Subject: Overhead dual-head gamma camera

Dear colleagues,

We equip nuclear medicine departments and want to sell 60 a year of an overhead dual-head gamma camera: two detectors hung over a separate patient table, so that the same machine can also scan people on their own bed or in a chair.

The machine may fill 4.4 by 5.0 m of floor and 2.8 m of height. Hospital ceilings will carry nothing. The floor takes M16 anchors and 4.5 t in all. Supply is 230 V, 3 kVA. The operator's touch screen has a VESA 100 back.

Each detector must see at least 480 by 360 mm at 140 keV, with less than 0.1% of a source beside it leaking in. We want a whole-body pass of 1.9 m, and the detectors should cross their full lengthwise range in 30 s. Six collimators, the heaviest 110 kg, must live in the machine and be changed without anyone lifting them. The table carries 200 kg, comes down to 670 mm or less at its edge and rises at least 220 mm.

Safety follows IEC 60601-1. A touch must stop the machine before it presses hard. No single failure may drop a detector or a collimator. Moving parts leave fingers 25 mm. In a power cut, staff must be able to free the patient. Everything gets wiped down daily, so no loose cables on the moving parts.

Works cost should stay under €200,000 with detectors, and tooling must pay for itself within the first 60 machines.

The maker is a general engineering firm with turning, milling (work up to 1 m long), sheet metal, welding and painting. It has the usual outside suppliers for castings, forgings, extrusions, plastics, rubber, gears and electronics.

Kind regards

---

**1. What hangs over the patient**

I estimate a head at 236 kg with a 37 kg collimator, its yoke at 113, the telescope's middle segment at 80, the upper column with its trolley at 229 and the carriage at 411; all are to be weighed. Adding the heaviest collimator's 110 kg without taking off those 37, to be safe, one arm is 768 kg. The whole moving load is 411 + 2 × 768 = 1,947 kg.

**2. A frame that needs no ceiling**

Ceiling rails would put those 1.9 t on a ceiling that carries nothing. Moving the patient instead would exclude beds and chairs. So four 160 × 160 × 10 mm columns stand on M16 anchors, and a carriage rolls along two side beams.

Each beam is an open channel, so that the track can be built into it. A closed 140 × 80 × 6 tube, clamped in with 22 M8 screws, stops it twisting.

The carriage is two 80 × 200 × 8 girders. Counting both arms at mid-span, which is worse than they can stand, each girder takes 7.5 kN over 3.72 m, which gives about 40 MPa and 2 mm of sag.

**3. Keeping a 3.7 m carriage square**

Two motors would have to be kept in step. One motor turns a cross shaft with a pinion at each end, so the carriage can hardly skew. Only the left beam guides sideways; the right end floats, so the gauge need not be exact.

**4. Telescoping arms, without counterweights**

The pivots must move between 455 and 1,675 mm above the floor. A single fixed slide would hang permanently to about 680 mm. Two stages of 610 mm let the column end at 1,092 mm.

Counterweights would add 2 × 459 kg. With the machine estimated at up to 4.0 t, that makes 4.9 t, over the floor's limit. So a worm gearmotor lifts the full weight.

Chains raise the middle segment, and further chains round its idlers move the yoke twice as far. The lift chains carry 80 + 2 × 459 = 998 kg, or 9.8 kN. Each 44.5 kN chain has a factor of 9 in its pair and 4.5 alone. The 40 mm shaft sees 4.9 kN × 144 mm = 706 N·m. On the 35 mm left under its keyway, that is 168 MPa, so it is 42CrMo4; fatigue at the keyways is still to be worked out.

A fall arrester with its own key locks the shaft at 12 rpm, against 5 in use.

**5. Bays that swing out to the heads**

A head turns only about the patient's long axis, so it can never face the rear wall. Fixed bays there would be useless, and carts would need floor and muscle. The bays therefore sit in two gates on one common axis. Open, their collimators hang 560 mm in front of that axis, within the carriage's travel.

There are eight seats for six collimators, counting the heads, so a head always has somewhere to park one. Each collimator hangs on fixed pins. On a head, a motor-driven lock pin and a separate sprung catch both hold it there.

**6. What each axis needs and has**

| Axis | Needed | Available |
|---|---|---|
| Carriage | 1,947 kg × 0.2 m/s² = 389 N, + 286 N rolling (1.5%) = 675 N | 1,000 N |
| Traverse | 768 kg × 0.16 m/s² = 123 N, + 200 N allowed for friction | 600 N |
| Lift | 9.8 kN × 38.2 mm = 374 N·m, plus friction, to be measured | 420 N·m; if friction takes over 46, a larger gearbox |
| Head pivot | 110 kg × 9.81 × 0.09 m = 97 N·m | 178 N·m, 433 peak |
| Gate | three full seats, 103 kg·m², to 3°/s in 2 s: 3 N·m, plus gate and friction | 40 N·m |
| Table | 2,000 N patient plus pallet | 2 × 3,000 N |

Profile rails of size 30 guide traverse and lift. The head turns on a strain wave gear's cross roller bearing on one side and a floating ball bearing on the other.

**7. The detector**

A 590 × 445 mm crystal is read by 49 large and 6 small tubes. The lead collar in the window before it leaves 533 × 403 mm open. Lead lines the case: 8 mm walls, a 10 mm lid and a 3 mm floor. At about 27 per cm for 140 keV, even 3 mm passes e⁻⁸, or 0.03%.

**8. Touch, stops and power**

Collision pads cover the collimators. The covers of heads and forearms float on switching mounts. These and five stop buttons break two safety channels. A battery holds both supplies so that the heads can be driven clear.

**9. Cables out of sight**

Cables run in energy chains in the right beam, on the carriage's rear covers and beside each middle segment. A 24-way slip ring and a hollow trunnion take them into the head, so nothing twists there.

**10. Price sets the processes**

- Frame, carriage, arms and gates: sawn sections and laser-cut plate, welded. Castings would need patterns for only 60 machines.
- Rail seats: girders and masts exceed the 1 m mill. The rails lie on steel-filled epoxy, cast to a ground master bar after welding, so no outside milling is bought.
- Large covers: vacuum-formed ABS with 3° draft. Injection tools of this size would not pay back in a year.
- Cabinets: folded steel sheet. Carriage covers: folded aluminium.
- Shafts, pinions, trunnions: turned, hobbed or reamed from bar.
- Bought: motors, gears, rails, chains, bearings, crystal units, tubes, cut lead, pallet, lifting columns and electronics.

**Order of assembly**

1. Anchor the exchanger post, hang the gates and load the collimators.
2. Anchor the left columns and slide in the left beam with its track.
3. Build the carriage with both columns, drives and covers on the bench; hoist it into the left beam and shore it.
4. Fit the outer guide roller, right columns, right beam and end beams.
5. Fit header, cabinets and their cables.
6. Raise each yoke with its head to the lift blocks, then close the column's back.
7. Wheel in the table.

For service, either side beam slides out sideways while its columns stand. The mast covers slide off downward for chain inspection.

**Check against the brief**

- Floor and height: met, within 4.4 × 5.0 × 2.8 m; 3,953 × 4,502 mm, or about 4,640 mm long with the screen swung out at the front end; 2,544 mm high over the energy-chain brackets.
- Floor load: not yet shown; by estimate 3.5 to 4.0 t, or up to 4.2 t with the heaviest patient, of 4.5 t; to be weighed. The pull on the M16 anchors is to be worked out.
- Supply: to be tested. Both power supplies at full output, 2,880 W, would take about 3.4 kVA with their losses, though the axes should need far less. So the controller caps what all drives draw together at 40 A: with 90% assumed for the supplies and 95% for the transformer, that makes (40 × 48 + 480) / 0.855 = 2,807 W. That fits 3 kVA only with a power factor of at least 0.94.
- VESA 100: met; four M4 screws, 100 × 100 mm apart.
- Field of view: 533 × 403 mm window for 480 × 360, met; accuracy near its edge to be tested.
- Side leakage: to be tested, joints included.
- Whole-body pass: met from above, with 2,610 mm of travel, and from below with the table rolled 35 mm toward the cabinets. The steel pallet holders leave 1,900 mm clear under a pallet of 2,160 mm; each 70 mm longer, they would leave only 1,760. The 1,900 has nothing to spare, so the holders must be set by gauge, never closer. At its front stop the carriage is 715 mm from the middle of the table in its usual place, so the field would end at 715 + 201 = 916 mm, not 950; with the table rolled 35 mm it ends at 951. The table must be rolled back before an exchange.
- Crossing time: 2,610 mm at 100 mm/s is 26 s of 30; met with no patient near, otherwise **missed** with up to 52 s: would the buyer accept that?
- Collimators: six seats' worth on board, met; changing them without lifting is provided for, but how surely the pins find their holes is to be tested.
- Own bed or chair: met; the table stands on castors and rolls away.
- Table: edge at 604 mm (limit 670), stroke 250 mm (at least 220); met. 200 kg lying down is within the columns' lifting force; the bending that it puts on them, about 325 mm off their axes, is to be tested. Someone that heavy sitting on one end would slightly overload a 2,000 N column, so both are 3,000 N columns.
- Stop at a touch: **missed** at the columns, middle segments, cross tubes, gates, table and screen, which have no sensing covers; to be tested at heads and forearms. At full carriage speed braking takes about 6 mm plus the relays' delay. Pads give 10 mm after switching, but covers only 6.5, which would probably fall short. So near patients the controller keeps to 50 mm/s: 6 / 4 = 1.5 mm of braking leaves 5 mm for the delay. The bare parts need pressure-sensitive edges, along the pallet air-filled ones, as metal would show in the picture. The gates turn at only 3°/s: at 15°/s, against the clutch's 80 N·m, their 103 kg·m² would run on at least 40 mm at the free edge, and at 3°/s it is a 25th of that.
- Single failure: the lift's chains, worm, key and brake are backed up. A collimator on a head survives the loss of its lock pin, its catch or one fixed pin; two opposite pins then carry 540 N each, about 75 MPa. **Missed** for frame and carriage, the lift shaft, the idlers' axles, the chain anchors, the yoke, the head's trunnions and the gates' hinges, which have no second load path and rely on low stress. Each yoke needs its own roped fall arrester from the upper column, made to lock at the 0.1 m/s that 12 rpm of the lift shaft gives the head, as a stock one could first let it drop onto the patient; the rest needs catches, or the tensile safety factors of IEC 60601-1.
- Finger gaps: **missed** at the gates' stop pins, which close on the post's foot just above the floor and need a guard. Met at the places worked out: 26 mm from head to forearm, 25 from cross tube to column. Five more places set sizes. The narrow cabinets are 587 mm wide, which leaves at least 28 mm beside each shut gate's free edge; at 612 mm it would be less than 10. The carriage's rear stop keeps the arms 26 mm from the socket panel's screw heads; 5 mm further back it would be 21. The carriage's covers end 26 mm from the side beams' screw heads and from the columns' covers; 15 mm longer at the beams and 21 at the columns, they would run 15 mm from the beams and 5 from those covers. The back cover stands on 77 mm posts, 25 mm outside the rising yoke plate; on 56 mm posts it would be 4, and its lower edge, 1.9 m up, could shear a finger. Each arm's outer stop is placed to keep that cover clear of the carriage's end.
- Loose cables: none on the arms. **Missed** at the screen, whose leads hang in small loops below it, and at the table, whose lead lies on the floor. The loops need a cover, the lead a floor duct and plug.
- Wiping down: the covers' and paint's resistance to the hospital's disinfectants is to be tested.
- Power cut: battery fitted; running time to be tested, with the drives' cap then below its 30 A fuse.
- IEC 60601-1: not met while the misses above stand; then to be tested.
- Price and tooling payback: not costed; quotes for parts and tools must settle both before release. Welded stock, epoxy rail seats and formed covers serve it.

Two more points stay open. A lowered head clears the floor by about 50 mm, too little for a foot, because the lower bays must be reached. Except during a hold-to-run exchange the controller stops it 70 mm higher, at 120 mm. For the exchange itself, a switching floor mat that stops the head must be added. Under the table, the forearms meet the pallet first, which keeps that detector's pad about 25 mm below it, or about 60 mm where they pass under its end caps, and costs some sharpness; the buyer must be asked whether the picture is then good enough.

Open points, not yet in the model that follows, which hold up release:

- sensing edges for the bare parts: their profiles, their fixing and their leads into both safety channels;
- each yoke's fall arrester, with its rope's way past the middle segment, and the catches or safety factors for the other parts without a second load path;
- the guard for the gates' stop pins, and the floor mat;
- a cover for the screen's leads that still lets the screen come off, and the route of the table lead's duct and the place of its plug.

design.py (build123d, millimetres) builds the pieces and their assembly, and ends with product, the parts list, where each made piece names the folder of its shop programs. Its other words: bodies: what moves as one, the first standing still; joins: how the copies of a body hold; joints: a tree, each at 0 in the pose drawn; stops: copies that meet at the end of a range; couples: gears, screws, belts and cables; cables: drawn only; order: each copy with the way it comes from, and how far; show: about six seconds of the product at work; stands: false if it is held, hung or bolted down; mounted: what a wall, door or bench holds; carries: the load of its use; yearly: how many are made in a year; spec: the ratings, loads, sizes and flows of such a product; drives: what moves each axis; tools: tool points with their payload; tolerances: datums, sizes and fits that matter, by piece. Part 1 of 6:

FILE: design.py
"""Overhead dual-head gamma camera: frame, carriage, two telescoping arms with detectors, collimator exchanger, screen and table."""

import math
from functools import cache

from build123d import *


# ---- Frame. Spans are (from, to); outlines are rows of (across, up, corner radius).
FRAME_TOP, FRAME_Y = 2500, -1800
COLUMN, COLUMN_WALL, COLUMN_X, COLUMN_Y = 160, 10, 1875, 1900
FOOT_T, FOOT_REACH, CAP_T = 20, 200, 3
ANCHORS = [(165, -45), (165, 105), (105, 165), (-45, 165)]  # for the room's M16 floor anchors
BEAM_H, BEAM_WALL, END_PLATE_T = 210, 8, 12
BEAM_Z = FRAME_TOP - BEAM_H / 2
BEAM_UNDER = FRAME_TOP - BEAM_H
SIDE_HALF, END_HALF = COLUMN_Y - COLUMN / 2 - END_PLATE_T, COLUMN_X - COLUMN / 2 - END_PLATE_T
BEAM_BOLTS, CABLE_HOLE, CABLE_HOLE_Z, STOP_BUTTON_Z, STOP_BUTTON_SCREW = (45, 65), 40, 20, 1500, 36
KNEE, KNEE_LEG, SHELF, SHELF_SCREWS = (120, 80, 4), 245, (140, 300, 10), (40, 275)
KNEE_LENGTH = KNEE_LEG * math.sqrt(2) - KNEE[1]
# Track in each side beam; x runs inward from the beam's back, z from its middle.
BED, BED_X, BED_Z, BED_HALF = (140, 80, 6), 78, -57, 1740
BED_TOP, BED_FACE = BED_Z + BED[1] / 2, BED_X + BED[0] / 2
TRACK, TRACK_HALF, TRACK_SCREW_X = (60, 30), 1690, 69
TRACK_SCREWS = [-1600, -960, -320, 320, 960, 1600]
BED_SCREWS = range(-1680, 1681, 160)  # they clamp the closed bed to the open channel, which would twist without it
FASCIA, FASCIA_Z, FASCIA_SCREWS, FASCIA_FLAGS = (10, 45), -73.5, [-1650, -550, 550, 1650], [-1305, 1305]  # flags: screw heads that the end switch senses
MODULE, PINION_TEETH, RACK, RACK_HALF, RACK_HOLE_Z = 3, 20, 29, 1735, 10
RACK_SCREWS = [-1680, -750, -250, 250, 750, 1680]
PINION_R, RACK_PITCH_Z = MODULE * PINION_TEETH / 2, RACK - MODULE
TRACK_X = BED_FACE - RACK - TRACK[0] / 2
TRACK_STOP_Y, TRACK_STOP_T, BIG_BUFFER, BUFFER = 1695, 20, (40, 30, 8), (15, 21, 5)

# ---- Carriage; y runs from its middle.
CARRIAGE_Y, CARRIAGE_HALF, CARRIAGE_END_T = -495, 1740, 20  # at the rear stop, where the arms pass the socket panel's screw heads with a finger's gap of 26
GIRDER, GIRDER_Y, GIRDER_Z = (80, 200, 8), 335, 2395
GIRDER_IN, GIRDER_OUT = GIRDER_Y - GIRDER[0] / 2, GIRDER_Y + GIRDER[0] / 2
GIRDER_UNDER, GIRDER_TOP = GIRDER_Z - GIRDER[1] / 2, GIRDER_Z + GIRDER[1] / 2
CARRIAGE_END = [(-385, 2293, 10), (385, 2293, 10), (458, 2315, 10), (458, 2493, 10), (-458, 2493, 10), (-458, 2315, 10)]
ROLLER, ROLLER_Y, ROLLER_X = (40, 80, 32), 320, 1843
ROLLER_Z = BEAM_Z + BED_TOP + TRACK[1] + ROLLER[1] / 2
CARRIAGE_TRAVEL = 2 * (TRACK_STOP_Y - BIG_BUFFER[1] - ROLLER_Y - ROLLER[1] / 2)
AXLE_REACH = ROLLER_X - CARRIAGE_HALF - CARRIAGE_END_T
STUB_AXLE = [(0, -15), (19, -15), (19.9, -14), (19.9, 0), (26, 0), (26, AXLE_REACH), (19.99, AXLE_REACH), (19.99, AXLE_REACH + 30.8), (19, AXLE_REACH + 31.8), (0, AXLE_REACH + 31.8)]
GUIDE, GUIDE_COLLAR, GUIDE_Y, GUIDE_Z, GUIDE_BLOCK = (32, 14, 12), 15, 220, 2366, (43, 40, 12)
# Only the left beam guides: two rollers run on its bed and one behind its track. The right end floats
GUIDE_PLAY, GUIDE_STUD = 0.15, (11, 25, 1.5)  # the rollers' eccentric collars set the play; stud: plain length, length, pitch
GUIDE_X = COLUMN_X + COLUMN / 2 - BED_FACE - GUIDE[0] / 2 - GUIDE_PLAY
OUTER_GUIDE_X = COLUMN_X + COLUMN / 2 - TRACK_X + (TRACK[0] + GUIDE[0]) / 2 + GUIDE_PLAY
GUIDE_ARM_Y, GUIDE_ARM_Z, GUIDE_ARM_BOLTS, SERVICE_HOLE = 100, 2413, [(11, 0), (27, 0)], 40
CARRIAGE_OUT = CARRIAGE_HALF + CARRIAGE_END_T
KEEPER, KEEPER_Z = 25, FRAME_TOP - BEAM_WALL - 2.5 - GUIDE[0] / 2  # its roller runs under the beam's top flange
SHAFT, SHAFT_OFF, SHAFT_Z = 20, 35, BEAM_Z + BED_TOP + RACK_PITCH_Z + PINION_R
SHAFT_Y, SHAFT_HALF = GIRDER_OUT + SHAFT_OFF, 1832
PINION_FACE, PINION_HUB, PIN_AT, CROSS_PIN = 26, 16, 8, 6
PINION = [(SHAFT / 2, 0.5), (SHAFT / 2 + 0.5, 0), (19.5, 0), (20, 0.5), (20, PINION_HUB), (PINION_R + MODULE, PINION_HUB), (PINION_R + MODULE, PINION_HUB + PINION_FACE),
          (SHAFT / 2 + 0.5, PINION_HUB + PINION_FACE), (SHAFT / 2, PINION_HUB + PINION_FACE - 0.5)]
BACKLASH, LEAD_IN, TIGHT = 0.25, 1, 0.03  # holes for dowel pins are reamed so much under; the maker reams hub and shaft together
STEADY_X = 1600  # a second bearing near each end keeps the pinion square to its rack
BELT_SPAN, BRACKET_T, BRACKET_X = 100, 10, 80  # 376-8M belt on two pulleys of 22 teeth
PULLEY, PULLEY_OFF, PULLEY_PIN = (54.6, 62, 32), 8, 44
MOTOR_BOLTS, BELT_TAKE_UP = 24.75, 3
COUPLING, COUPLING_AT, COUPLING_GAP = (42, 65), 102, 8  # a new belt passes through the gap between the shafts
SMALL_BEARING, BIG_BEARING, BIG_WASHER = (20, 90, 10, 60, 12, 25, 33), (40, 144, 14, 100, 15, 36, 51), (15, 28, 2.5)  # UCFL 204 and 208: bore, bolt span, bolt, width, flange, housing, insert
SET_SCREW_Z, SPROCKET_SCREW_Z = 29, 21.5
RAIL, RAIL_PITCH, RAIL_SEAT, BLOCK, BLOCK_BOLTS, BLOCK_THREAD, SHIM_T = (28, 26), 80, 14, (98, 60, 45), 20, 12, 2  # profile rail size 30
CROSS_BED, LIFT_BED, BED_WIDTH = 3, 2, 28
CROSS_RAIL_HALF, CROSS_RAIL_Y, CROSS_RAIL_Z = 1690, GIRDER_IN - CROSS_BED, 2335
CROSS_RAIL_SCREWS = range(-1640, 1641, RAIL_PITCH)
CROSS_RACK_Z = 2485
TRAVERSE, STRIKER_X, STRIKER_Z, LUG = (-1180, 0), 1265, 2380, (30, 40, 22)
SENSOR, SENSOR_LENGTH, SENSOR_REACH, TROLLEY_SENSOR, GIRDER_FLAGS = 12, 60, 49, (1200, STRIKER_Z), [(-1195, STRIKER_Z), (-25, STRIKER_Z)]
HOOD_T, HOOD_HALF, STRAP, HOOD_GAP = 2, 1765, 108, 2  # it ends a finger's gap of 26 from the beams' screw heads, and from the columns' covers
HOOD = [(-312, 2496, 0), (-464, 2496, 5), (-492, 2398, 290), (-466, 2302, 5), (-280, 2242.7, 0)]
HOOD_LENGTH = HOOD_HALF - STRAP / 2 - HOOD_GAP
HOOD_SCREWS, STRAP_SCREWS = [-760, 0, 760], [-32, 32]
# Energy chains: one lies in the right beam, between track and back, and one for each arm on its side on the rear covers
LINK, LINK_END, LINK_SCREWS, FLAT_END, UPRIGHT_END = 14, (40, 3), (-10, 10), (34, 18), (16, 36)  # an end bracket's length and wall; its inner width and height
BEAM_LANE, TOW_Y, TOW_Z, TOW_ARM = 1921, -100, 2456, (40, 12)
HOOD_LANES, HOOD_LINK_X, TOW_X, TOW_BAR, TOW_POST, TOW_BOLTS = (446, 320), 600, {"right": 1120, "left": 1315}, (40, 6), 10, (-12, 12)

# ---- Arm, drawn as the right one; y runs from the carriage's middle. The left arm is the same, turned round.
LEFT_ARM_IN, WALL = 35, 3
COVER_Y, COVER_DEPTH, COVER_EDGE, COVER_TOP, DRAFT = 254, 54, 28, 2291, 3
ARCH = [(1632, 2524, 40), (825, 2524, 40), (825, 2238, 40), (1246, 2005, 600), (1303, 1312, 45), (1497, 1092, 45), (1632, 1092, 40)]
CHEEK, CHEEK_INSET = (233, 245), 32
CHEEK_TOP = ARCH[0][1] - CHEEK_INSET
COVER_CATCHES, CATCH_PAD = [(1560, 1190), (1560, 2230), (1040, 2230), (1345, 1700)], 24
LINER_T, LINER_INSET, LINER_GAP, LINER_WIDTH, LINER_BAR = 1.5, 8, 8, 203, (40, 40, 4)
LINER_ENDS, LINER_BARS, LINER_SCREWS = (30, 205), (110, 105, 40), (-70, 70)  # along the arch's straights
LID_NOTCH, LID_VENTS, TROLLEY_LID_Y = (1180, 1256, -150), [(x, 0) for x in range(1140, 1301, 20)], 150
CABLE_RUN_X, CABLE_CLAMPS = 1404, (1400, 1800, 2130)
WEB_X, WEB_Z = (1435, 1450), (1235, 2290)
BULKHEADS, BULKHEAD_T, BULKHEAD_Z = (860, 1318, 1585), 12, (2295, 2490)
TROLLEY_BUFFER, TROLLEY_BUFFER_AT = (40, 50, 8), (0, STRIKER_Z)  # the trolleys share their rails; their buffers meet before their covers do
TROLLEY_BLOCKS, WEB_BLOCKS, YOKE_BLOCKS = (1000, 1535), (1300, 1540), (1750, 1990)
TRAVERSE_X = BULKHEADS[0] + BULKHEAD_T + SHAFT_OFF
TRAVERSE_Z, TRAVERSE_BRACKET_Y = CROSS_RACK_Z - RACK_PITCH_Z - PINION_R, 60
LIFT_X, LIFT_Z, LIFT_IDLER_Z, LIFT_SHAFT, AXLE, KEY = 1424, 2390, 1468, BIG_BEARING[0], 25, (12, 8, 5)  # key: width, height, depth in the shaft
ARRESTER, ARRESTER_Y, ARRESTER_BOLTS = (170, 56), 138, 70  # fall arrester: diameter, width
KEYS = {"Lift key": (200, 0), "Arrester key": (50, ARRESTER_Y)}  # length, and place along the shaft
# The idlers' inner rings stand still under their load, so they slide on their axles (g6), between lugs or spacers
SLIP, IDLER_W, AXLE_LUG, AXLE_LUG_T, AXLE_LUG_PLAY, AXLE_SPACER, AXLE_SPACER_PLAY = 0.02, 38, (20, 45), 12, 0.5, (34, 4), 0.3
SPROCKET_HUB, WORM_HUB = 60, 58
GEARBOX_BOLTS = (58, 70)
CHAIN_R, CHAIN_W, CHAIN_H, SPROCKET_TEETH, LIFT_CHAIN_Y = 38.2, 36, 14.6, 15, 75  # 10B-2, ISO 606
SPROCKET_TURN = -180 / (math.pi * CHAIN_R)
CHAIN_PITCH, SLACK_SWITCH, SLACK_ROLLER, SLACK_SCREWS = 15.875, (20, 30, 18), 14, [(0, -10), (0, 10)]
MAST, MAST_Y, MAST_Z, MAST_IDLERS, MAST_END_T = (80, 60, 8), 140, (1130, 2160), (1182, 2097), 15
MAST_REACH = MAST[0] / 2 + LIFT_BED + BLOCK[2]  # from the masts' middle to the web, and to the yoke
MAST_X = WEB_X[1] + MAST_REACH
MAST_MID, LIFT_RAIL_HALF, LIFT_RAIL_SCREWS = sum(MAST_Z) / 2, 510, range(-480, 481, RAIL_PITCH)
STAGE = (-510, 100)  # each stage's travel; the head moves twice as far, and on the buffers clears the floor by 50 at any tilt
# The yoke's chains end on two brackets, one on the web and one on the yoke, whose tongues also meet the buffers; x runs from the masts' middle
WEB_ANCHOR_Z, YOKE_ANCHOR_Z = MAST_MID + sum(STAGE) / 2, MAST_MID - sum(STAGE) / 2
LIFT_BUFFER_X, YOKE_CHAIN_Y, LIFT_CHAIN_X = 35, 55, LIFT_X + CHAIN_R - MAST_X
ANCHOR_T, ANCHOR_HALF, ANCHOR_START = 6, (MAST_Z[1] - MAST_Z[0] - STAGE[1] + STAGE[0]) / 2 - BIG_BUFFER[1], 18
ANCHOR_FOOT, ANCHOR_BOLTS, ANCHOR_SHELF, ANCHOR_SHELF_T = (60, 230, 12), (18, 100), (4, 55, 89), 20  # shelf: from x, to x, half width
LIFT_ANCHOR, LIFT_ANCHOR_T = (2.5 - MAST_REACH, 15, 168), 15
CHAIN_END, CHAIN_END_BOLT, CHAIN_EYE_T, TENSIONER_T, TAKE_UP = (20, 66), 26, 20, 16, 16
SLACK_X, SLACK_Z, SLACK_CABLE, SLACK_CABLE_HOLE = 15, 2245, (10, 60), 10  # the chains' switches: on an anchor's shelf, on the web, and their cable's way through the anchor
HEXAGONS, HEXAGON_H, NUT_H, THIN_NUT_H = {8: 13, 12: 18, 14: 21}, {8: 5.3, 14: 8.8}, 6.8, {8: 4, 12: 6}
MAST_COVER, MAST_COVER_X, MAST_COVER_RETURN, MAST_COVER_SCREWS = (ANCHOR_T / 2 + 1, 108), 57, 23, (15, 33)
BACK_COVER, BACK_COVER_Z, BACK_COVER_POST = (201, 41), (1945, 2340), 77  # the yoke's plate rises inside it with a finger's gap of 25
BACK_COVER_SCREWS = [(y, z) for y in (-150, 150) for z in (2305, 2330)]
YOKE_X = MAST_X + MAST_REACH
YOKE_T, YOKE_HALF, YOKE_Z = 25, 174, (1598, 2045)
YOKE_BORES, YOKE_PACKER = {8: (15, 10), 10: (18, 11)}, (300, 96, 8)  # no screw head stands out of the plate; the packer holds the cross tube 25 off the column's covers
CROSS_TUBE, CROSS_TUBE_Z = (120, 80, 6), 1658
CROSS_TUBE_X, YOKE_CABLE_Y, SMALL_CABLE_HOLE = YOKE_X + YOKE_T + YOKE_PACKER[2] + CROSS_TUBE[1] / 2, 186, 20
# An energy chain stands on each side of the middle segment, from the web to a tab on the yoke; its bend rises and sinks with that segment
NARROW_END, WEB_LINK_Z, YOKE_LINK_Z, LINK_BEND_Z, YOKE_TAB = (14, 18), 1330, 1830, 1970, (46, 40, 4)
PIVOT_X, PIVOT_Z, HEAD_TILT = 805, 1475, 27
FOREARM_Y, FOREARM_T, FOREARM_DEPTH, FOREARM_EDGE = 326, 12, 139, 26  # the head turns between them with a finger's gap of 26
FOREARM_OUT = FOREARM_Y + FOREARM_T
FOREARM = [(1766, 1731, 34), (1370, 1752, 1300), (1010, 1650, 1500), (688, 1530, 88), (748, 1364, 88), (1240, 1508, 1500), (1725, 1478, 172)]
FOREARM_RIBS, RIB = [(945, 1598, 9), (950, 1464, 9)], (680, 80, 8)  # start and slope of each rib
FOREARM_MOUNTS, FOREARM_CATCH, FOREARM_FLOAT, FOREARM_TAIL_PLAY = [(905, 1562), (1330, 1590)], [(1600, 1630)], 8, 2.5
REDUCER, REDUCER_PILOT, REDUCER_BOLTS, OUTPUT_BOLTS = 138, 113.6, 62.5, 33  # strain wave unit size 32
PIVOT_BELT_SPAN, PIVOT_BELT_SLOPE, PIVOT_PULLEY, PIVOT_PULLEY_Y = 200, 16, (49.8, 56, 17), FOREARM_OUT + 70
PIVOT_MOTOR = (PIVOT_X + PIVOT_BELT_SPAN * math.cos(math.radians(PIVOT_BELT_SLOPE)), PIVOT_Z + PIVOT_BELT_SPAN * math.sin(math.radians(PIVOT_BELT_SLOPE)))
PIVOT_MOTOR_SLOPE, PIVOT_MOTOR_BOLTS = 9, [(-20, -40), (-20, 40), (50, -40), (50, 40)]
TRUNNION, TRUNNION_Y, TRUNNION_PIN, TRUNNION_PIN_Y, TRUNNION_CABLE, CABLE_EXIT_Y = 45, 265, 10, 281, 18, 278
TRUNNION_SEAT = FOREARM_OUT - TRUNNION_Y
DRIVE_TRUNNION = [(0, 0), (21.5, 0), (22.49, 1), (22.49, 28), (24, 28), *((r, TRUNNION_SEAT + z) for r, z in ((24, -10), (43, -10), (43, 1), (42, 2), (0, 2)))]
HOLLOW_TRUNNION = [(14, 1), (15, 0), (21.5, 0), (22.49, 1), (22.49, 28), (22.51, 29), *((r, TRUNNION_SEAT + z) for r, z in ((22.51, 15), (27, 15), (27, 16), (40, 16), (40, 43), (39, 44), (15, 44), (14, 43)))]
TRUNNION_END = HOLLOW_TRUNNION[-2][1]
SLIP_RING, SLIP_RING_FLANGE, SLIP_RING_SCREW_R, SLIP_RING_OUTLET = (46, 53), (70, 4), 29, 42  # on the hollow trunnion's end
BEARING_HOUSING = [(39, -10), (55.5, -10), (56.4, -9), (56.4, 0), (69, 0), (69, 16), (68, 17), (43.5, 17), (42.515, 16), (42.515, -6), (39, -6)]  # the bearing floats 2 each way in it
PIVOT_RANGE, STOP_PIN, STOP_PIN_Z, STOP_PIN_R = (HEAD_TILT - 160, HEAD_TILT + 160), (16, 60), TRUNNION_SEAT + 31, 17
STOP_LUG, STOP_LUG_R = (30, 40, 20), 71  # the pin meets the lug 5 degrees past the range

# ---- Detector head: x along its long side, y along the pivot, z from the pivot toward the back.
HEAD_FACE, HEAD_SEAM, HEAD_BACK, HEAD_HALF, HEAD_CORNER = -105, 5, 257, (385, 300), 42
HEAD_BARREL = [(387, -30, 0), (379, 125, 330), (318, 257, 65)]
RECESS, PIVOT_NOTCH = (262, 118, 12), 40  # half length, start, depth
VENTS, VENT = [(x, y) for x in range(-100, 101, 25) for y in (-130, 130)], (8, 110)
BASE, BASE_Z, WINDOW = (720, 570, 50), (-75, -63), (540, 410, 40)
LEAD_FLOOR, CAN_WASHER = 3, (6.4, 17, 3)  # lead covers the base to the walls, and lines its window; the crystal's can is clamped on steel washers in it
CAN_Z = BASE_Z[1] + LEAD_FLOOR
CASE_X, CASE_Y, CASE_T, CASE_Z, LID_T, LEAD = 335, 265, 10, (BASE_Z[1], 110), 5, 10
WELL, LEAD_WALL, SEAL_FREE, SEAL_T = (CASE_X - CASE_T, CASE_Y - CASE_T), 8, 3, 2  # four lead plates line the case; the lead lid lies over them on a foam seal
LEAD_TOP = CASE_Z[1] - LEAD - SEAL_T
HUB = [(22.5, 0.5), (23, 0), (35, 0), (35, 27), (34, 28), (23.5, 28), (22.5, 27)]
LID_SCREWS, LID_END_SCREWS, LID_SLOT, RIBBON, LID_CORES = (250, CASE_Y - CASE_T / 2), (CASE_X - CASE_T / 2, 130), (56, 32, 6), (40, 3), 8  # the slot passes a ribbon's plug
LEAD_CAP, LEAD_CAP_POST, LEAD_CAP_SCREWS = (130, 92), 20, [(0, -36), (0, 36)]
LID_TOP = CASE_Z[1] + LID_T
CRYSTAL, GLASS_T, CAN, CAN_LUGS, CAN_LUG_T = (590, 445, 9.5), 20, (628, 488), (295, 222), 10
TUBE_Z, TUBE_PITCH, BIG_TUBE, SMALL_TUBE, TUBE_LENGTH = -30, 77, (76, 48), (51, 30), (90, 118)
TUBE_ROW = TUBE_PITCH * math.sqrt(3) / 2
BIG_TUBES = [(k * TUBE_ROW, (j - (4 + k % 2) / 2) * TUBE_PITCH) for k in range(-4, 5) for j in range(5 + k % 2)]
SMALL_TUBES = [(k * TUBE_ROW, s * 218) for k in (-2, 0, 2) for s in (-1, 1)]
MAT_FREE, MAT_T, PRESSURE_T = 12, 8, 10
MAT_Z = TUBE_Z + TUBE_LENGTH[0]
BACK_SCREWS, FRONT_SCREWS = (215, 205), (353, 200)
COVER_MOUNT, SMALL_COVER_MOUNT = (20, 30), (14, 16)  # the switches on which both covers float: diameter, height
PREAMP, PREAMP_HOLES, PREAMPS, BOARD_T, BOARD_POST = (190, 90), (89, 39), [(0, -95), (0, 95)], 1.6, 8
PREAMP_PLUGS = [(80, 0), (-80, 0)]
HEAD_UNITS = {"Digitiser": (215, 0), "High-voltage module": (-215, 0), "Pad relay": (215, -152), "Lock drive": (-215, -152)}
FANS = [(0, -200), (0, 200)]
COLLIMATOR, COLLIMATOR_T, CORE, CORE_PLAY, CORE_SKIN, RETAINER_T, TAPE_T, PAD_T = (660, 480, 35), 25, (560, 430), 1.2, 0.8, 4, 1, 15
COLLIMATOR_GAP = 2  # a collimator hangs on its pins alone, so far off the base; neither plate's bow can wedge it
COLLIMATOR_Z = BASE_Z[0] - COLLIMATOR_GAP
RETAINER_Z = (-COLLIMATOR_T - CORE_SKIN - RETAINER_T, -COLLIMATOR_T - CORE_SKIN)
RETAINER_SCREWS = [(x, y) for x in (-305, 305) for y in (-120, 120)] + [(x, y) for x in (-150, 0, 150) for y in (-227.5, 227.5)]
PAD_Z = (RETAINER_Z[0] - TAPE_T - PAD_T, RETAINER_Z[0] - TAPE_T)  # it stands 18 proud of the cover, and gives 10 after it has switched
PINHOLE, PAD_CONTACT, CONTACT, CONTACT_RIBS, PLUG_COLLAR = [(125, -20), (22, -190)], (250, -275.5), 10, 10.09, 13  # plug and contact: their holes, and over their crush ribs
TAB_X, TAB_Y, HEAD_PIN_Y, CARRIER_PIN_Y, TAB_PIN = (220, 280), 290, 254, 277, (8, 20)
PIN_BLOCK, PIN_OUT, PIN_COLLAR, TAB_PLAY = (24, 20, COLLIMATOR_T + COLLIMATOR_GAP), 10, 2, (0.2, 1)  # one side's holes locate, the other's only carry
LOCK_AT, LOCK_PIN, LOCK_STROKE, LOCK_SCREWS = (-250, -275.5), 10, 12, [(-18, 0), (-30, 0)]
CATCH_Y, CATCH_PINS, CATCH_SCREWS = -LOCK_AT[1], ((TAB_X[1] + 5.2, 10, 10), (307, 8, 13)), (250, 262)  # bolt and feeler: x, diameter, stand-out
PIN_BLOCK_X = [edge - PIN_COLLAR - PIN_BLOCK[0] / 2 for edge in (-TAB_X[1], TAB_X[0])]
FACE_WINDOW, TAB_NOTCHES, NOTCH_DEPTH = (-344, 344, 248, 30), [(-320, -205), (180, 342)], 30  # the notches let a carrier's posts and latches in; a touched cover slides past collimator, tabs and hubs

# ---- Rear wall: three cabinets, header, post and gates.
SHEET, CABINET_H, CABINET_DEPTH, PLINTH_H, PANEL_GAP, PANEL_RETURN, FLANGE = 2, 2028, 600, 220, 3, 16, 42
WIDE, NARROW, WIDE_X, NARROW_X = 895, 587, 927.5, 1668.5  # the shut gates' free edges keep a finger's gap from them
PANEL_SCREW_IN, PANEL_SCREWS, PLINTH_SCREW = 27, (420, 1830), 110
SIDE_IN, ROOF_Y, TRAY_Y, TRAY_ANCHOR = 4, (185, 594), (310, 594), (200, 450)
SIDE_CABLE, WIDE_CABLE_HOLE, ROOF_CABLE, GLAND, EARTH_STUD = [(300, 1900), (300, 90), (300, 1400)], 60, (0, 400), 20, (-150, 1650)
SOCKET_PANEL, SOCKET_AT, EARTH_STUD_H = (150, 134), (-134, 1115), 15
MAIN_SWITCH, MAIN_SWITCH_AT, MAIN_SWITCH_SCREW = (50, 70, 88), (400, 1400), 36  # in the right cabinet's outer side: cut-out, depth, plate
HEADER_Z, HEADER_SPLIT, HEADER_FLANGE, HEADER_SCREW_Y = 2032, 1000, 100, 60
HEADER_END = COLUMN_X - COLUMN / 2 - 2 - HEADER_SPLIT
HEADER_SCREWS, HEADER_END_SCREWS = [-900, -300, 300, 900], [-300, 300]
GEAR_PLATE_Y, GEAR_PLATE_Z, GEAR_PLATE_T = 520, (300, 1850), 3
CLINCH, PANEL_STUD = {4: (5.4, 7.9, 2), 6: (8.7, 11, 4)}, (0, 1900)  # self-clinching nuts: hole, body, height
CABINET_UNITS = {"Transformer": [(0, 480)], "Main breaker": [(0, 1740)], "Drive supply": [(-190, 880)], "Logic supply": [(220, 880)], "Contactor": [(-280, 1180), (-130, 1180)], "Computer": [(0, 1480)],
                 "Auxiliary drive": [(-320, 1480)], "Fuse block": [(-320, 1720)], "Battery": [(0, 690)], "Shunt regulator": [(280, 1720)]}
SAFETY_BOARD, SAFETY_HOLES, SAFETY_PROPS, SAFETY_AT = (160, 100), (75, 45), [(-8, -27), (8, 27)], (200, 1180)  # props: two more posts, by the terminals
SAFETY_PLUGS = [(-56, -40), (-36, -40), (6, -40), (50, -40), (-42, 40), (8, 40), (42, 40)]  # supply, frame's buttons, trunk, computer, reset, two contactors
FRAME_EARTH, CARRIAGE_EARTH, ARM_EARTH, HEAD_EARTH, TABLE_EARTH = (0, 1400), (-250, 2340), (-195, 2312), (-150, 80), (0, 30)
# Bought boxes with two fixing ears: length, width, height, screw.
UNITS = {"Transformer": (300, 240, 200, 6), "Main breaker": (110, 90, 75, 4), "Drive supply": (280, 180, 65, 6), "Logic supply": (200, 105, 45, 4), "Contactor": (55, 85, 95, 4),
         "Computer": (380, 250, 110, 6), "Arm drive": (110, 120, 60, 4), "Carriage drive": (130, 70, 16, 4), "Digitiser": (130, 220, 35, 4), "High-voltage module": (90, 120, 30, 4), "Blower": (76, 76, 30, 4),
         "Terminal box": (130, 130, 25, 4), "Auxiliary drive": (110, 120, 60, 4), "Fuse block": (130, 130, 40, 4), "Battery": (300, 100, 100, 6),
         "Pad relay": (80, 56, 30, 4), "Lock drive": (80, 56, 20, 4), "Shunt regulator": (170, 110, 60, 4)}
EAR, EAR_T, SOCKET, RIBBON_SOCKETS = 10, 4, (16, 6), (1, 6)
SOCKETS = {"Transformer": [(-100, 90), (-50, 90), (100, 90)], "Main breaker": [(0, 25), (-35, -25), (35, 25)], "Drive supply": [(50, -60), (-90, 60), (-20, -60)], "Logic supply": [(-60, -30), (-80, 30), (20, -30)],
           "Contactor": [(0, -28), (0, 28), (15, 0)], "Computer": [(u, v) for v in (-95, 95) for u in (-150, -50, 50, 150)], "Arm drive": [(u, v) for v in (-30, 30) for u in (-36, 0, 36)] + [(u, 0) for u in (-18, 18, -45, 45)],
           "Carriage drive": [(-45, 0), (45, 0)], "Digitiser": [(u, v) for u in (-35, 35) for v in (-84, -28, 28, 84)] + [(0, -84)], "High-voltage module": [(20, 30), (20, -30)], "Blower": [(26, 26)],
           "Terminal box": [(u, v) for v in (-42, 0, 42) for u in (-42, 0, 42)] + [(21, 21), (-21, -21)], "Auxiliary drive": [(0, -35), (36, -35), (-36, -35), (0, 35), (-36, 35)],
           "Fuse block": [(u, v) for v in (-40, 0) for u in (-48, -16, 16, 48)] + [(-32, 40), (0, 40), (32, 40), (32, -20)], "Battery": [(-100, 0), (100, 0), (0, 0)],
           "Pad relay": [(-22, 12), (22, 12), (-22, -14), (22, -14)], "Lock drive": [(22, 12), (22, -14), (-22, 0)], "Shunt regulator": [(-60, -20)]}
ARM_DRIVE_AT, CARRIAGE_DRIVE_AT, TERMINAL_BOX_AT, GIRDER_CABLE = (-145, 2395), (-450, 2350), (-150, 2395), (1690, 2400)
# Both gates swing about one axis inside the post's cover, so that an open bay stands where the heads can reach it; x and y run from that axis.
HINGE, POST, POST_Y, POST_Z, POST_FOOT_T = (-450, 60), (200, 100, 6), 90, (15, 1995), 15
POST_FACE, POST_ANCHORS = POST_Y - POST[1] / 2, [(x, y) for x in (-190, 190) for y in (85, 225)]
POST_COVER, POST_COVER_Z, POST_WINDOW, POST_SPACER = (122, 75), (56, 1972), (70, 310, 1735), 75  # the stiles swing past with a finger's gap of 25
POST_SCREWS = [(x, z) for x in (-81, 81) for z in (150, 1020, 1550)] + [(81, 1920)]
GATE_T, STILE_X, GATE_END, OUTER_STILE, STILE_WALLS, GATE_Z = 70, 188, 898, 30, (4, 3), (45, 1850)
FOOT_ARM_T, TOP_ARM_T, HINGE_STILES = 12, 20, {"Right": (34, 1850), "Left": (50, 1975)}  # the arms close the stile's ends
BUSH, HINGE_SHELF_T, GATE_GEARBOX, GATE_MOTOR_X, GATE_MOTOR_SCREWS = (25, 3), 12, (56, 76), 90, [(-45, -18), (-45, 18)]
HINGE_SHAFT = TOP_ARM_T + BUSH[1] + HINGE_SHELF_T + GATE_GEARBOX[1]
BAY = GATE_END - OUTER_STILE - STILE_X - GATE_T / 2
BAY_X = GATE_END - OUTER_STILE - BAY / 2
GATE_RAIL, GATE_RAILS_Z, WAIST, WAIST_Z, BAYS_Z = (70, 50, 5), (70, 1053, 1825), (50, 200, 5), 928, (456, 1439)
CARRIER, CARRIER_T, CARRIER_WINDOW, CARRIER_SCREWS, FASCIA_BOLTS = (806, 640), 6, (540, 340), (386, (-250, 250)), (-250, 0, 250)
MOUNT, MOUNT_HOLE, MOUNT_SLEEVE = (26, 4, 2), 16, 8  # a carrier floats between polyurethane bushes: diameter, flange, the sleeve's head
SPARE_SEAT, POST_BOLTS = -40, (-6, 6)  # each upper carrier has an empty seat on its back, so much lower, where a head parks its collimator
SEATS_UP = (25, 0)  # a lower bay's collimator hangs above its middle, where a head reaches it clear of the operator's toes
GATE_PIN, GATE_PIN_Y, GATE_PIN_Z = (12, 50), 20, 4  # it meets the post's foot with the gate shut, and open
STORE_OUT, STORE_PROUD, CARRIER_POST = 15, 115, 113  # a stored collimator: from its bay's middle, and from the carrier to its back
LATCH, LATCH_X, LATCH_SCREWS = (32, 20, 24), 312, [(-8, 0), (8, 0)]
GATE_FASCIA_Z, GATE_TRIM_Z, GATE_SKIN, HINGE_PLATE_W = (1808, 1990), 1915, 3, 50
HINGE_PLATES = {"Upper hinge plate": (1280, 1715), "Lower hinge plate": (390, 700)}
PIVOT_PIN = [(0, -14), (9, -14), (10.02, -13), (10.02, 0), (17, 0), (17, 3), (9.98, 3), (9.98, 36), (9, 37), (0, 37)]

# ---- Screen on its boom; the boom points along -y from the swivel.
SWIVEL_Y, SWIVEL_BOLTS, BOOM_TURN, BOOM_RANGE = -GIRDER_Y, (40, 20), -10, (-15, 65)  # the swivel's stops keep the screen out of the forearms' way
SWIVEL_STOP, SWIVEL_CAP = (29.5, 5), (60, 12)  # the stop pin's radius and diameter
BOOM, BOOM_WALL, BOOM_Z, BOOM_REACH, BOOM_BEND, BOOM_END, BOOM_START = 50, 2, 2135, 400, 125, 1475, 12
BOOM_SCREWS = [(0, -52), (0, -64)]
SCREEN, SCREEN_AT, SCREEN_TILT, VESA, SCREEN_ARM_T = (320, 330, 45), (-187, -400, 1635), 16, 50, 8
SCREEN_BUTTON_X, BUTTON_BOX = 95, (50, 40)  # a stop button behind the screen's edge
SCREEN_SLOT, SCREEN_KEY = (236, 8, 146), (14, -144, -85)  # in the bezel: the slot's length, width and height; the key's diameter and place

# ---- Table; y runs from a pedestal's middle, outward.
TABLE_Y, TABLE_HALF, TABLE_LIFT = -2390, 1340, 250
PEDESTAL = [(160, 700, 30), (160, 405, 60), (322, 232, 60), (388, 228, 28), (388, 158, 28), (186, 158, 20), (186, -60, 30)]
PEDESTAL_DEPTH, PEDESTAL_Z, PEDESTAL_EDGE, PEDESTAL_SEAM, PEDESTAL_T = 81, (50, 518), 24, 0.5, 10
PEDESTAL_PLATE = [(128, 480, 10), (128, 390, 30), (308, 216, 10), (350, 214, 5), (350, 184, 5), (158, 184, 10), (158, 60, 10)]
PEDESTAL_CATCHES, PEDESTAL_CATCH = [(-100, 440), (100, 440), (-190, 270), (190, 270)], 140
BASE_TUBE, BASE_TUBE_AT, CASTOR_X, CASTOR_Z, CASTOR_NOTCH = (38, 3), (135, 85), 320, 186, 16
LIFT_SHELF_Z, LIFT_COLUMN, LIFT_FOOT, LIFT_TOP_SCREWS = 120, (130, 100), (78, 35), (35, 25)
HOLDER_Z, HOLDER_T, HOLDER = 543, 15, (-390, 42, 120)  # the two leave 1900 clear for the detector below
PALLET_HALF, PALLET_WIDTH, PALLET_TOP, PALLET_DISH, PALLET_SEAM, PALLET_INSERT = 1080, 400, 604, 900, 10, 17
HATCH, HATCH_AT = (80, 130, 1.5), (-112, 205)
PALLET_Z, PALLET_SCREWS = HOLDER_Z + HOLDER_T, [(x, y) for x in (-40, 40) for y in (-360, -290)]
CAP, CAP_Z, CAP_MOUTH, CAP_CATCHES, KNOB_Y = [(209, -520, 30), (209, 20, 90), (0, 95, 420)], (550, 618), -385, [(-100, -90), (100, -90)], -20

ADD, CUT = Mode.ADD, Mode.SUBTRACT
WAYS = {"+X": (1, 0, 0), "-X": (-1, 0, 0), "+Y": (0, 1, 0), "-Y": (0, -1, 0), "+Z": (0, 0, 1), "-Z": (0, 0, -1)}
TURNS = {"+X": Rot(0, 90, 0), "-X": Rot(0, -90, 0), "+Y": Rot(-90, 0, 0), "-Y": Rot(90, 0, 0), "+Z": Rot(0, 0, 0), "-Z": Rot(180, 0, 0)}
PLANES = {"X": Plane.YZ, "Y": Plane.XZ, "Z": Plane.XY}
PITCH = {3: 0.5, 4: 0.7, 5: 0.8, 6: 1, 8: 1.25, 10: 1.5, 12: 1.75, 14: 2}
CLEAR = {3: 3.4, 4: 4.5, 5: 5.5, 6: 6.6, 8: 9, 10: 11, 12: 13.5, 16: 18}
ROOMY = {4: 5.5, 5: 6.6, 6: 8, 8: 10}  # for screws that stand far apart
MIDDLE = [(0, 0)]


# ---- Features. Points across X are (y, z), across Y (x, z), across Z (x, y).
def both(half, middle=0):
    return middle - half, middle + half


def four(a, b, middle=(0, 0)):
    return [(u, v) for u in both(a, middle[0]) for v in both(b, middle[1])]


def ring(r, count, middle=(0, 0), start=0):
    return [(middle[0] + r * math.cos(a), middle[1] + r * math.sin(a)) for a in (math.radians(start + 360 * k / count) for k in range(count))]


def turned(points, angle, middle):
    c, s = math.cos(math.radians(angle)), math.sin(math.radians(angle))
    return [(middle[0] + u * c - v * s, middle[1] + u * s + v * c) for u, v in points]


def mirrored(half):
    return half + [(-u, v, r) for u, v, r in half[::-1] if u]


def spot(axis, point, level):
    return {"X": (level, *point), "Y": (point[0], level, point[1]), "Z": (*point, level)}[axis]


def on(way, level, points):
    """Places whose z points that way."""
    return [Pos(spot(way[1], point, level)) * TURNS[way] for point in points]


def block(x, y, z, mode=ADD):
    with Locations((sum(x) / 2, sum(y) / 2, sum(z) / 2)):
        Box(abs(x[1] - x[0]), abs(y[1] - y[0]), abs(z[1] - z[0]), mode=mode)


def rounds(axis, points, d, span, mode=ADD):
    with Locations(*on("+" + axis, sum(span) / 2, points)):
        Cylinder(d / 2, abs(span[1] - span[0]), mode=mode)


def rod(axis, d, span):
    """Round bar with a lead-in at each end."""
    with BuildPart(mode=Mode.PRIVATE) as bar:
        rounds(axis, MIDDLE, d, span)
        chamfer(bar.edges().filter_by(GeomType.CIRCLE), LEAD_IN)
    add(bar.part)


def holes(axis, points, d, span):
    rounds(axis, points, d, span, CUT)


def blind(way, level, points, d, depth):
    """Tapped holes in a face that looks that way, with the core hole below the thread."""
    down = -1 if way[0] == "+" else 1
    holes(way[1], points, d, (level, level + down * depth))
    holes(way[1], points, round(d - PITCH[d], 1), (level, level + down * (depth + 3 * PITCH[d])))


def sunk(way, level, points, d, depth):
    """Holes for ISO 10642 screws in a face that looks that way."""
    holes(way[1], points, CLEAR[d], both(depth, level))
    with Locations(*on(way, level, points)):
        Cone(0, 1.13 * d, 1.13 * d, align=(Align.CENTER, Align.CENTER, Align.MAX), mode=CUT)


def slab(axis, span, face, mode=ADD):
    extrude(Pos(spot(axis, (0, 0), min(span))) * (PLANES[axis] * face), abs(span[1] - span[0]), dir=WAYS["+" + axis], mode=mode)


def revolved(profile, mode=ADD):
    """Rows of (radius, z) about Z."""
    revolve(Face(Wire.make_polygon([(r, 0, z) for r, z in profile])), Axis.Z, mode=mode)


def shifted(rows, shift, closed):
    """The rows moved to their left, each radius with them."""
    points, out = [Vector(u, v) for u, v, _ in rows], []
    for k, here in enumerate(points):
        before = (here - points[k - 1]).normalized() if closed or k else None
        after = (points[(k + 1) % len(rows)] - here).normalized() if closed or k < len(rows) - 1 else before
        before = after if before is None else before
        left = Vector(-before.Y - after.Y, before.X + after.X) / (1 + before.dot(after))
        r = rows[k][2] and max(rows[k][2] - math.copysign(1, before.cross(after).Z) * shift, 0)
        out.append((here + left * shift, before, after, r))
    return out


def path(rows, shift=0, closed=False):
    """Straights and tangent arcs along the rows."""
    corners, edges = [], []
    for here, before, after, r in shifted(rows, shift, closed):
        half = math.acos(max(min(before.dot(after), 1), -1)) / 2
        a, b = here - before * r * math.tan(half), here + after * r * math.tan(half)
        corners.append((a, b))
        if r and half > 1e-6:
            edges.append(Edge.make_three_point_arc(a, here + (after - before).normalized() * r * (1 / math.cos(half) - 1), b))
    edges += [Edge.make_line(p[1], q[0]) for p, q in zip(corners, corners[1:] + corners[:closed]) if (p[1] - q[0]).length > 1e-6]
    return edges, corners[0][0], corners[-1][1]


def outline(rows, inset=0):
    """A face inside rows that run anticlockwise."""
    face = Face(Wire(path(rows, inset, True)[0]))
    return face if face.normal_at().Z > 0 else -face


def oblong(w, h, r=0, middle=(0, 0)):
    return outline([(middle[0] + u * w / 2, middle[1] + v * h / 2, r) for u, v in ((-1, -1), (1, -1), (1, 1), (-1, 1))])


def folded(rows, t, shift=0):
    """The section of a bent sheet, whose middle line runs along the rows."""
    (left, a, b), (right, c, d) = path(rows, shift + t / 2), path(rows, shift - t / 2)
    return Face(Wire([*left, *right, Edge.make_line(a, c), Edge.make_line(b, d)]))


def channel(half, leg, t):
    """A sheet folded to a U: its back's outside on the first axis, the legs along the second."""
    return folded([(t / 2 - half, leg, 0), (t / 2 - half, t / 2, 1.5 * t), (half - t / 2, t / 2, 1.5 * t), (half - t / 2, leg, 0)], t)


def box_tube(axis, span, w, h, wall, middle=(0, 0)):
    slab(axis, span, oblong(w, h, 2 * wall, middle))
    slab(axis, span, oblong(w - 2 * wall, h - 2 * wall, wall, middle), CUT)


def tub(rows, depth, edge, past=25):
    """The room inside a formed cover: rows are its outside at the rim, z = 0; the room runs on past the rim."""
    slope = math.tan(math.radians(DRAFT))
    with BuildPart() as p:
        extrude(Pos(0, 0, -past) * outline(rows, WALL - past * slope), depth - WALL + past, taper=DRAFT)
        fillet(p.edges().group_by(Axis.Z)[-1], edge - WALL)
    return p.part


def formed(room, x=(-2000, 2000), y=(-3000, 3000), z=(0, 1000)):
    """A sheet drawn over that room, trimmed to a box."""
    add(room.solid().offset_3d([], WALL))
    add(room, mode=CUT)
    block(x, y, z, Mode.INTERSECT)


def grooved_loop(r, span, height, width, groove=0):
    """A belt or chain round two wheels of radius r, at the origin and span along X."""
    stadium = lambda radius: oblong(span + 2 * radius, 2 * radius, radius, (span / 2, 0))
    slab("Z", both(width / 2), stadium(r + height))
    slab("Z", both(width / 2), stadium(r), CUT)
    if groove:
        for z in both(8.3):
            slab("Z", both(groove / 2, z), stadium(r + height - 2.5), CUT)


def gear_outline(teeth, backlash):
    """Involute teeth of 20 degrees; a tooth's middle lies on +X."""
    pitch = MODULE * teeth / 2
    base, root, tip = pitch * math.cos(math.radians(20)), pitch - 1.25 * MODULE, pitch + MODULE
    involute = lambda r: math.sqrt((r / base) ** 2 - 1) - math.acos(base / r)
    half = lambda r: (math.pi * MODULE / 2 - backlash) / (2 * pitch) + involute(pitch) - involute(max(r, base))
    polar = lambda r, a: Vector(r * math.cos(a), r * math.sin(a))
    radii, edges = [base + (tip - base) * k / 4 for k in range(5)], []
    for k in range(teeth):
        a, step = 2 * math.pi * k / teeth, 2 * math.pi / teeth
        for side in (-1, 1):
            edges += [Edge.make_line(polar(root, a + side * (half(base) + 0.012)), polar(base, a + side * half(base))), Edge.make_spline([polar(r, a + side * half(r)) for r in radii])]
        edges += [Edge.make_three_point_arc(polar(tip, a - half(tip)), polar(tip, a), polar(tip, a + half(tip))),
                  Edge.make_three_point_arc(polar(root, a + half(base) + 0.012), polar(root, a + step / 2), polar(root, a + step - half(base) - 0.012))]
    return Face(Wire(edges))


def ears(name, middle=(0, 0)):
    return [(u, middle[1]) for u in both(UNITS[name][0] / 2 + EAR, middle[0])]


def upright_ears(name, middle):
    return [(v, u) for u, v in ears(name, middle[::-1])]


def block_bolts(middles):
    return [point for middle in middles for point in four(BLOCK_BOLTS, BLOCK_BOLTS, middle)]


# ---- Covers. A formed cover lies with its rim on z = 0; the function before it gives the room inside, which is its tool.
def mirror_rows(rows):
    return [(-u, v, r) for u, v, r in rows[::-1]]


@cache
def column_cover_room(hand):
    return tub(ARCH if hand > 0 else mirror_rows(ARCH), COVER_DEPTH, COVER_EDGE)


def column_cover(hand):
    with BuildPart() as p:
        formed(column_cover_room(hand), y=(0, COVER_TOP))
    return p.part


def make_column_cover_a():
    return column_cover(1)


def make_column_cover_b():
    return column_cover(-1)


def arch_spot(straight, along, inset):
    """A point on the arch's upright (0), upper (1) or foot (2) straight, and the angle at which its outside looks."""
    start, end = (Vector(ARCH[k][:2]) for k in ((4, 3), (2, 3), (4, 5))[straight])
    way = (end - start).normalized()
    out = Vector(-way.Y, way.X) * (-1 if straight else 1)
    point = start + way * along - out * inset
    return point.X, point.Y, math.degrees(math.atan2(out.X, out.Y))


def liner_places(inset, ys):
    return [Pos(x, y, z) * Rot(0, angle, 0) for x, z, angle in (arch_spot(k, along, inset) for k, along in enumerate(LINER_BARS)) for y in ys]


def make_arch_liner():
    rows = [(*arch_spot(1, LINER_ENDS[0], 0)[:2], 0), ARCH[3], ARCH[4], (*arch_spot(2, LINER_ENDS[1], 0)[:2], 0)]
    with BuildPart() as p:
        slab("Y", both(LINER_WIDTH / 2), folded(rows, LINER_T, LINER_INSET - LINER_T / 2))
        with Locations(*liner_places(LINER_INSET, LINER_SCREWS)):
            Cylinder(CLEAR[4] / 2, 4 * LINER_T, mode=CUT)
    return p.part


@cache
def forearm_cover_room(hand):
    return tub(FOREARM if hand > 0 else mirror_rows(FOREARM), FOREARM_DEPTH, FOREARM_EDGE)


def forearm_cover(hand):
    with BuildPart() as p:
        formed(forearm_cover_room(hand))
    return p.part


def make_forearm_cover_a():
    return forearm_cover(1)


def make_forearm_cover_b():
    return forearm_cover(-1)


def creased(part, edge):
    a, b = (face.normal_at(edge @ 0.5) for face in part.faces() if edge in face.edges())
    return a.get_angle(b) > 5


@cache
def head_back_room():
    """In the head's own coordinates."""
    lean = lambda z: HEAD_HALF[1] - (z - HEAD_SEAM) * math.tan(math.radians(DRAFT))
    half, start, depth = RECESS
    with BuildPart() as p:
        slab("Y", both(400), outline(mirrored(HEAD_BARREL), WALL))
        slab("X", both(500), outline(mirrored([(lean(-60), -60, 0), (lean(300), 300, 0)]), WALL), Mode.INTERSECT)
        fillet([e for e in p.edges() if abs(e.center().Y) > 200 and e.center().Z > -20], HEAD_CORNER - WALL)
        for s in (-1, 1):
            floor = Plane((0, s * (lean(start) - depth - WALL), start), (1, 0, 0), (0, s, math.tan(math.radians(DRAFT))))
            extrude(floor * oblong(2 * half - 30, 400, 15, (0, -s * 215)), 60, taper=-45, mode=CUT)
        fillet([e for e in p.edges() if e.center().Z > start - 20 and creased(p.part, e)], 6)
    return p.part


def make_head_back_cover():
    with BuildPart() as p:
        formed(head_back_room(), z=(HEAD_SEAM + 1, 400))
        block(both(PIVOT_NOTCH), both(400), both(PIVOT_NOTCH), CUT)
        for vent in VENTS:
            slab("Z", both(2 * WALL, HEAD_BACK), oblong(*VENT, VENT[0] / 2, vent), CUT)
        sunk("+Z", HEAD_BACK, four(*BACK_SCREWS), 4, WALL)
    return p.part


FRONT_DEPTH = HEAD_SEAM - 1 - HEAD_FACE


@cache
def head_front_room():
    x, y = HEAD_HALF[0] - 1, HEAD_HALF[1]
    return tub([(-x, -y, HEAD_CORNER), (x, -y, HEAD_CORNER), (x, y, HEAD_CORNER), (-x, y, HEAD_CORNER)], FRONT_DEPTH, 15)

def make_head_front_cover():
    """Turned over about x when it is fitted."""
    x0, x1, half, r = FACE_WINDOW
    with BuildPart() as p:
        formed(head_front_room())
        slab("Z", both(NOTCH_DEPTH, FRONT_DEPTH), oblong(x1 - x0, 2 * half, r, ((x0 + x1) / 2, 0)), CUT)
        for notch in TAB_NOTCHES:
            block(notch, both(400), both(NOTCH_DEPTH, FRONT_DEPTH), CUT)
        block(both(PIVOT_NOTCH), both(400), both(PIVOT_NOTCH + HEAD_SEAM - 1), CUT)
        sunk("+Z", FRONT_DEPTH, four(*FRONT_SCREWS), 4, WALL)
    return p.part


def hood(length, screws):
    slab("X", both(length / 2), folded(HOOD, HOOD_T))
    holes("Z", [(x, -GIRDER_Y) for x in screws], ROOMY[5], both(5, GIRDER_TOP))


def link_nuts(side):
    return [(side * (HOOD_HALF - HOOD_LENGTH / 2 - HOOD_LINK_X) + x, -HOOD_LANES[0]) for x in LINK_SCREWS]


def make_carriage_cover():
    with BuildPart() as p:
        hood(HOOD_LENGTH, HOOD_SCREWS)
        holes("Z", link_nuts(1) + link_nuts(-1), CLINCH[4][0], both(5, GIRDER_TOP))
    return p.part


def make_cover_strap():
    (y0, z0, _), (y1, z1, _) = HOOD[-1], HOOD[-2]
    with BuildPart() as p:
        hood(STRAP, STRAP_SCREWS)
        extrude(Plane((0, y0, z0), (1, 0, 0), (0, z1 - z0, y0 - y1)) * oblong(62, 188, 30), 5, both=True, mode=CUT)  # slot for the swivel's stem
    return p.part


@cache
def pedestal_cover_room():
    return tub(mirrored(PEDESTAL)[::-1], PEDESTAL_DEPTH, PEDESTAL_EDGE)


def tube_slot(x, inset=0):
    return oblong(42 - 2 * inset, 142 - 2 * inset, 21 - inset, (x, BASE_TUBE_AT[1] - 50))


def pedestal_cover(tubes):
    with BuildPart() as p:
        formed(pedestal_cover_room(), y=PEDESTAL_Z, z=(PEDESTAL_SEAM, 1000))
        for x in both(CASTOR_X):
            block(both(CASTOR_NOTCH, x), both(20, PEDESTAL[4][1]), both(CASTOR_NOTCH), CUT)
        for x in both(BASE_TUBE_AT[0]) * tubes:
            slab("Z", both(12, PEDESTAL_DEPTH), tube_slot(x), CUT)
    return p.part


def make_pedestal_inner_cover():
    return pedestal_cover(True)


def make_pedestal_outer_cover():
    return pedestal_cover(False)


CAP_DEPTH = CAP_Z[1] - CAP_Z[0]


@cache
def pallet_cap_room():
    with BuildPart() as p:
        add(tub(mirrored(CAP), CAP_DEPTH, 12))
        with Locations(Pos(0, CAP_MOUTH, CAP_DEPTH - WALL - 19) * Rot(4.5, 0, 0) * Pos(0, 0, PALLET_DISH) * Rot(90, 0, 0)):
            Cylinder(PALLET_DISH, 700, mode=CUT)  # the hollow that runs out toward the end
    return p.part


def make_pallet_cap():
    with BuildPart() as p:
        formed(pallet_cap_room(), y=(CAP_MOUTH, 500))
        holes("Z", [(0, KNOB_Y)], CLEAR[4], both(WALL, CAP_DEPTH))
    return p.part


# ---- Frame
def make_column():
    """Its -x and -y faces take the beams."""
    face = (-COLUMN / 2 - 1, -COLUMN / 2 + COLUMN_WALL + 1)
    with BuildPart() as p:
        box_tube("Z", (FOOT_T, FRAME_TOP - CAP_T), COLUMN, COLUMN, COLUMN_WALL)
        for axis in "XY":
            holes(axis, four(*BEAM_BOLTS, (0, BEAM_Z)), 10, face)
            holes(axis, [(0, BEAM_Z + CABLE_HOLE_Z), (0, STOP_BUTTON_Z)], CABLE_HOLE, face)
            holes(axis, [(u, STOP_BUTTON_Z) for u in both(STOP_BUTTON_SCREW)], 4, face)
        holes("X", [FRAME_EARTH], 6, face)
    return p.part


def make_column_foot():
    side = FOOT_REACH + COLUMN / 2
    with BuildPart() as p:
        slab("Z", (0, FOOT_T), oblong(side, side, 10, (FOOT_REACH - side / 2,) * 2))
        holes("Z", ANCHORS, CLEAR[16], (0, FOOT_T))
    return p.part


def make_column_cap():
    with BuildPart() as p:
        slab("Z", (0, CAP_T), oblong(COLUMN, COLUMN, 2 * COLUMN_WALL))
    return p.part


def make_knee():
    half, deep = KNEE_LENGTH / 2, KNEE[1] / 2 + 5
    with BuildPart() as p:
        box_tube("Z", both(KNEE_LENGTH), *KNEE)
        slab("X", both(KNEE[0]), outline([(-deep, -half - deep, 0), (deep, deep - half, 0), (deep, half - deep, 0), (-deep, half + deep, 0)]), Mode.INTERSECT)
        holes("Y", MIDDLE, 6, (0, KNEE[1]))  # vent
    return p.part


def make_beam_shelf():
    with BuildPart() as p:
        slab("Z", (-SHELF[2], 0), oblong(*SHELF[:2], 4, (0, -SHELF[1] / 2)))
        holes("Z", [(x, -SHELF_SCREWS[1]) for x in both(SHELF_SCREWS[0])], CLEAR[8], both(SHELF[2]))
    return p.part


def beam(half):
    block((0, COLUMN), both(half), both(BEAM_H / 2))
    block((BEAM_WALL, COLUMN), both(half), both(BEAM_H / 2 - BEAM_WALL), CUT)


LOWER_FLANGE = (-BEAM_H / 2, BEAM_WALL - BEAM_H / 2)
SHELF_BOLTS = four(SHELF_SCREWS[0], SIDE_HALF + END_PLATE_T - SHELF_SCREWS[1], (COLUMN / 2, 0))
HEADER_BOLTS = HEADER_SCREWS + [s * (HEADER_SPLIT + HEADER_END / 2 + 1 + x) for s in (-1, 1) for x in HEADER_END_SCREWS]


def make_side_beam():
    with BuildPart() as p:
        beam(SIDE_HALF)
        holes("X", [(y, BED_Z) for y in BED_SCREWS], ROOMY[8], (0, BEAM_WALL))
        holes("Z", SHELF_BOLTS, 8, LOWER_FLANGE)
        holes("X", [(0, ROLLER_Z - BEAM_Z)], SERVICE_HOLE, (0, BEAM_WALL))  # for the key to a track roller's screw
    return p.part


HEADER_SCREW_IN = HEADER_SCREW_Y - (FRAME_Y + COLUMN_Y - COLUMN / 2)


def make_end_beam():
    with BuildPart() as p:
        beam(END_HALF)
        holes("Z", [(HEADER_SCREW_IN, y) for y in HEADER_BOLTS], 5, LOWER_FLANGE)
    return p.part


def make_beam_end_plate():
    with BuildPart() as p:
        slab("Y", both(END_PLATE_T / 2), oblong(COLUMN, BEAM_H, 2))
        holes("Y", four(*BEAM_BOLTS), CLEAR[10], both(END_PLATE_T))
        holes("Y", [(0, CABLE_HOLE_Z)], CABLE_HOLE, both(END_PLATE_T))
    return p.part


BEAM_LINK = (COLUMN_X + COLUMN / 2 - BEAM_LANE, 0)


def make_track_bed():
    w, h, wall = BED
    with BuildPart() as p:
        box_tube("Y", both(BED_HALF), *BED, (BED_X, BED_Z))
        holes("X", [(y, BED_Z) for y in BED_SCREWS], 8, both(wall + 1, BED_FACE - w))
        holes("X", [(y, FASCIA_Z) for y in FASCIA_SCREWS + FASCIA_FLAGS], 6, both(wall + 1, BED_FACE))
        holes("Z", [(TRACK_SCREW_X, y) for y in TRACK_SCREWS], 6, both(wall + 1, BED_TOP))
        holes("Z", [(BEAM_LINK[0], y) for y in LINK_SCREWS], 4, both(wall + 1, BED_TOP))
        holes("Z", SHELF_BOLTS, 12, both(wall + 1, BED_TOP - h))  # room for the shelf screws' tips
    return p.part


def make_track():
    with BuildPart() as p:
        block(both(TRACK[0] / 2, TRACK_X), both(TRACK_HALF), (BED_TOP, BED_TOP + TRACK[1]))
        holes("Z", [(TRACK_SCREW_X, y) for y in TRACK_SCREWS], ROOMY[6], both(TRACK[1], BED_TOP))
        blind("+X", BED_FACE - RACK, [(y, BED_TOP + RACK_HOLE_Z) for y in RACK_SCREWS], 8, 14)
    return p.part


def make_track_stop():
    with BuildPart() as p:
        slab("Y", both(TRACK_STOP_T / 2), oblong(56, 94, 3, (TRACK_X, BED_TOP + 47)))
        holes("Y", [(TRACK_X, ROLLER_Z - BEAM_Z)], 8, both(TRACK_STOP_T))
    return p.part


def make_beam_fascia():
    with BuildPart() as p:
        block((BED_FACE, BED_FACE + FASCIA[0]), both(SIDE_HALF), both(FASCIA[1] / 2, FASCIA_Z))
        holes("X", [(y, FASCIA_Z) for y in FASCIA_SCREWS + FASCIA_FLAGS], ROOMY[6], both(FASCIA[0], BED_FACE))
    return p.part


HOOD_X = both(HOOD_HALF - HOOD_LENGTH / 2)
HOOD_BOLTS = [x + s for x in HOOD_X for s in HOOD_SCREWS] + STRAP_SCREWS
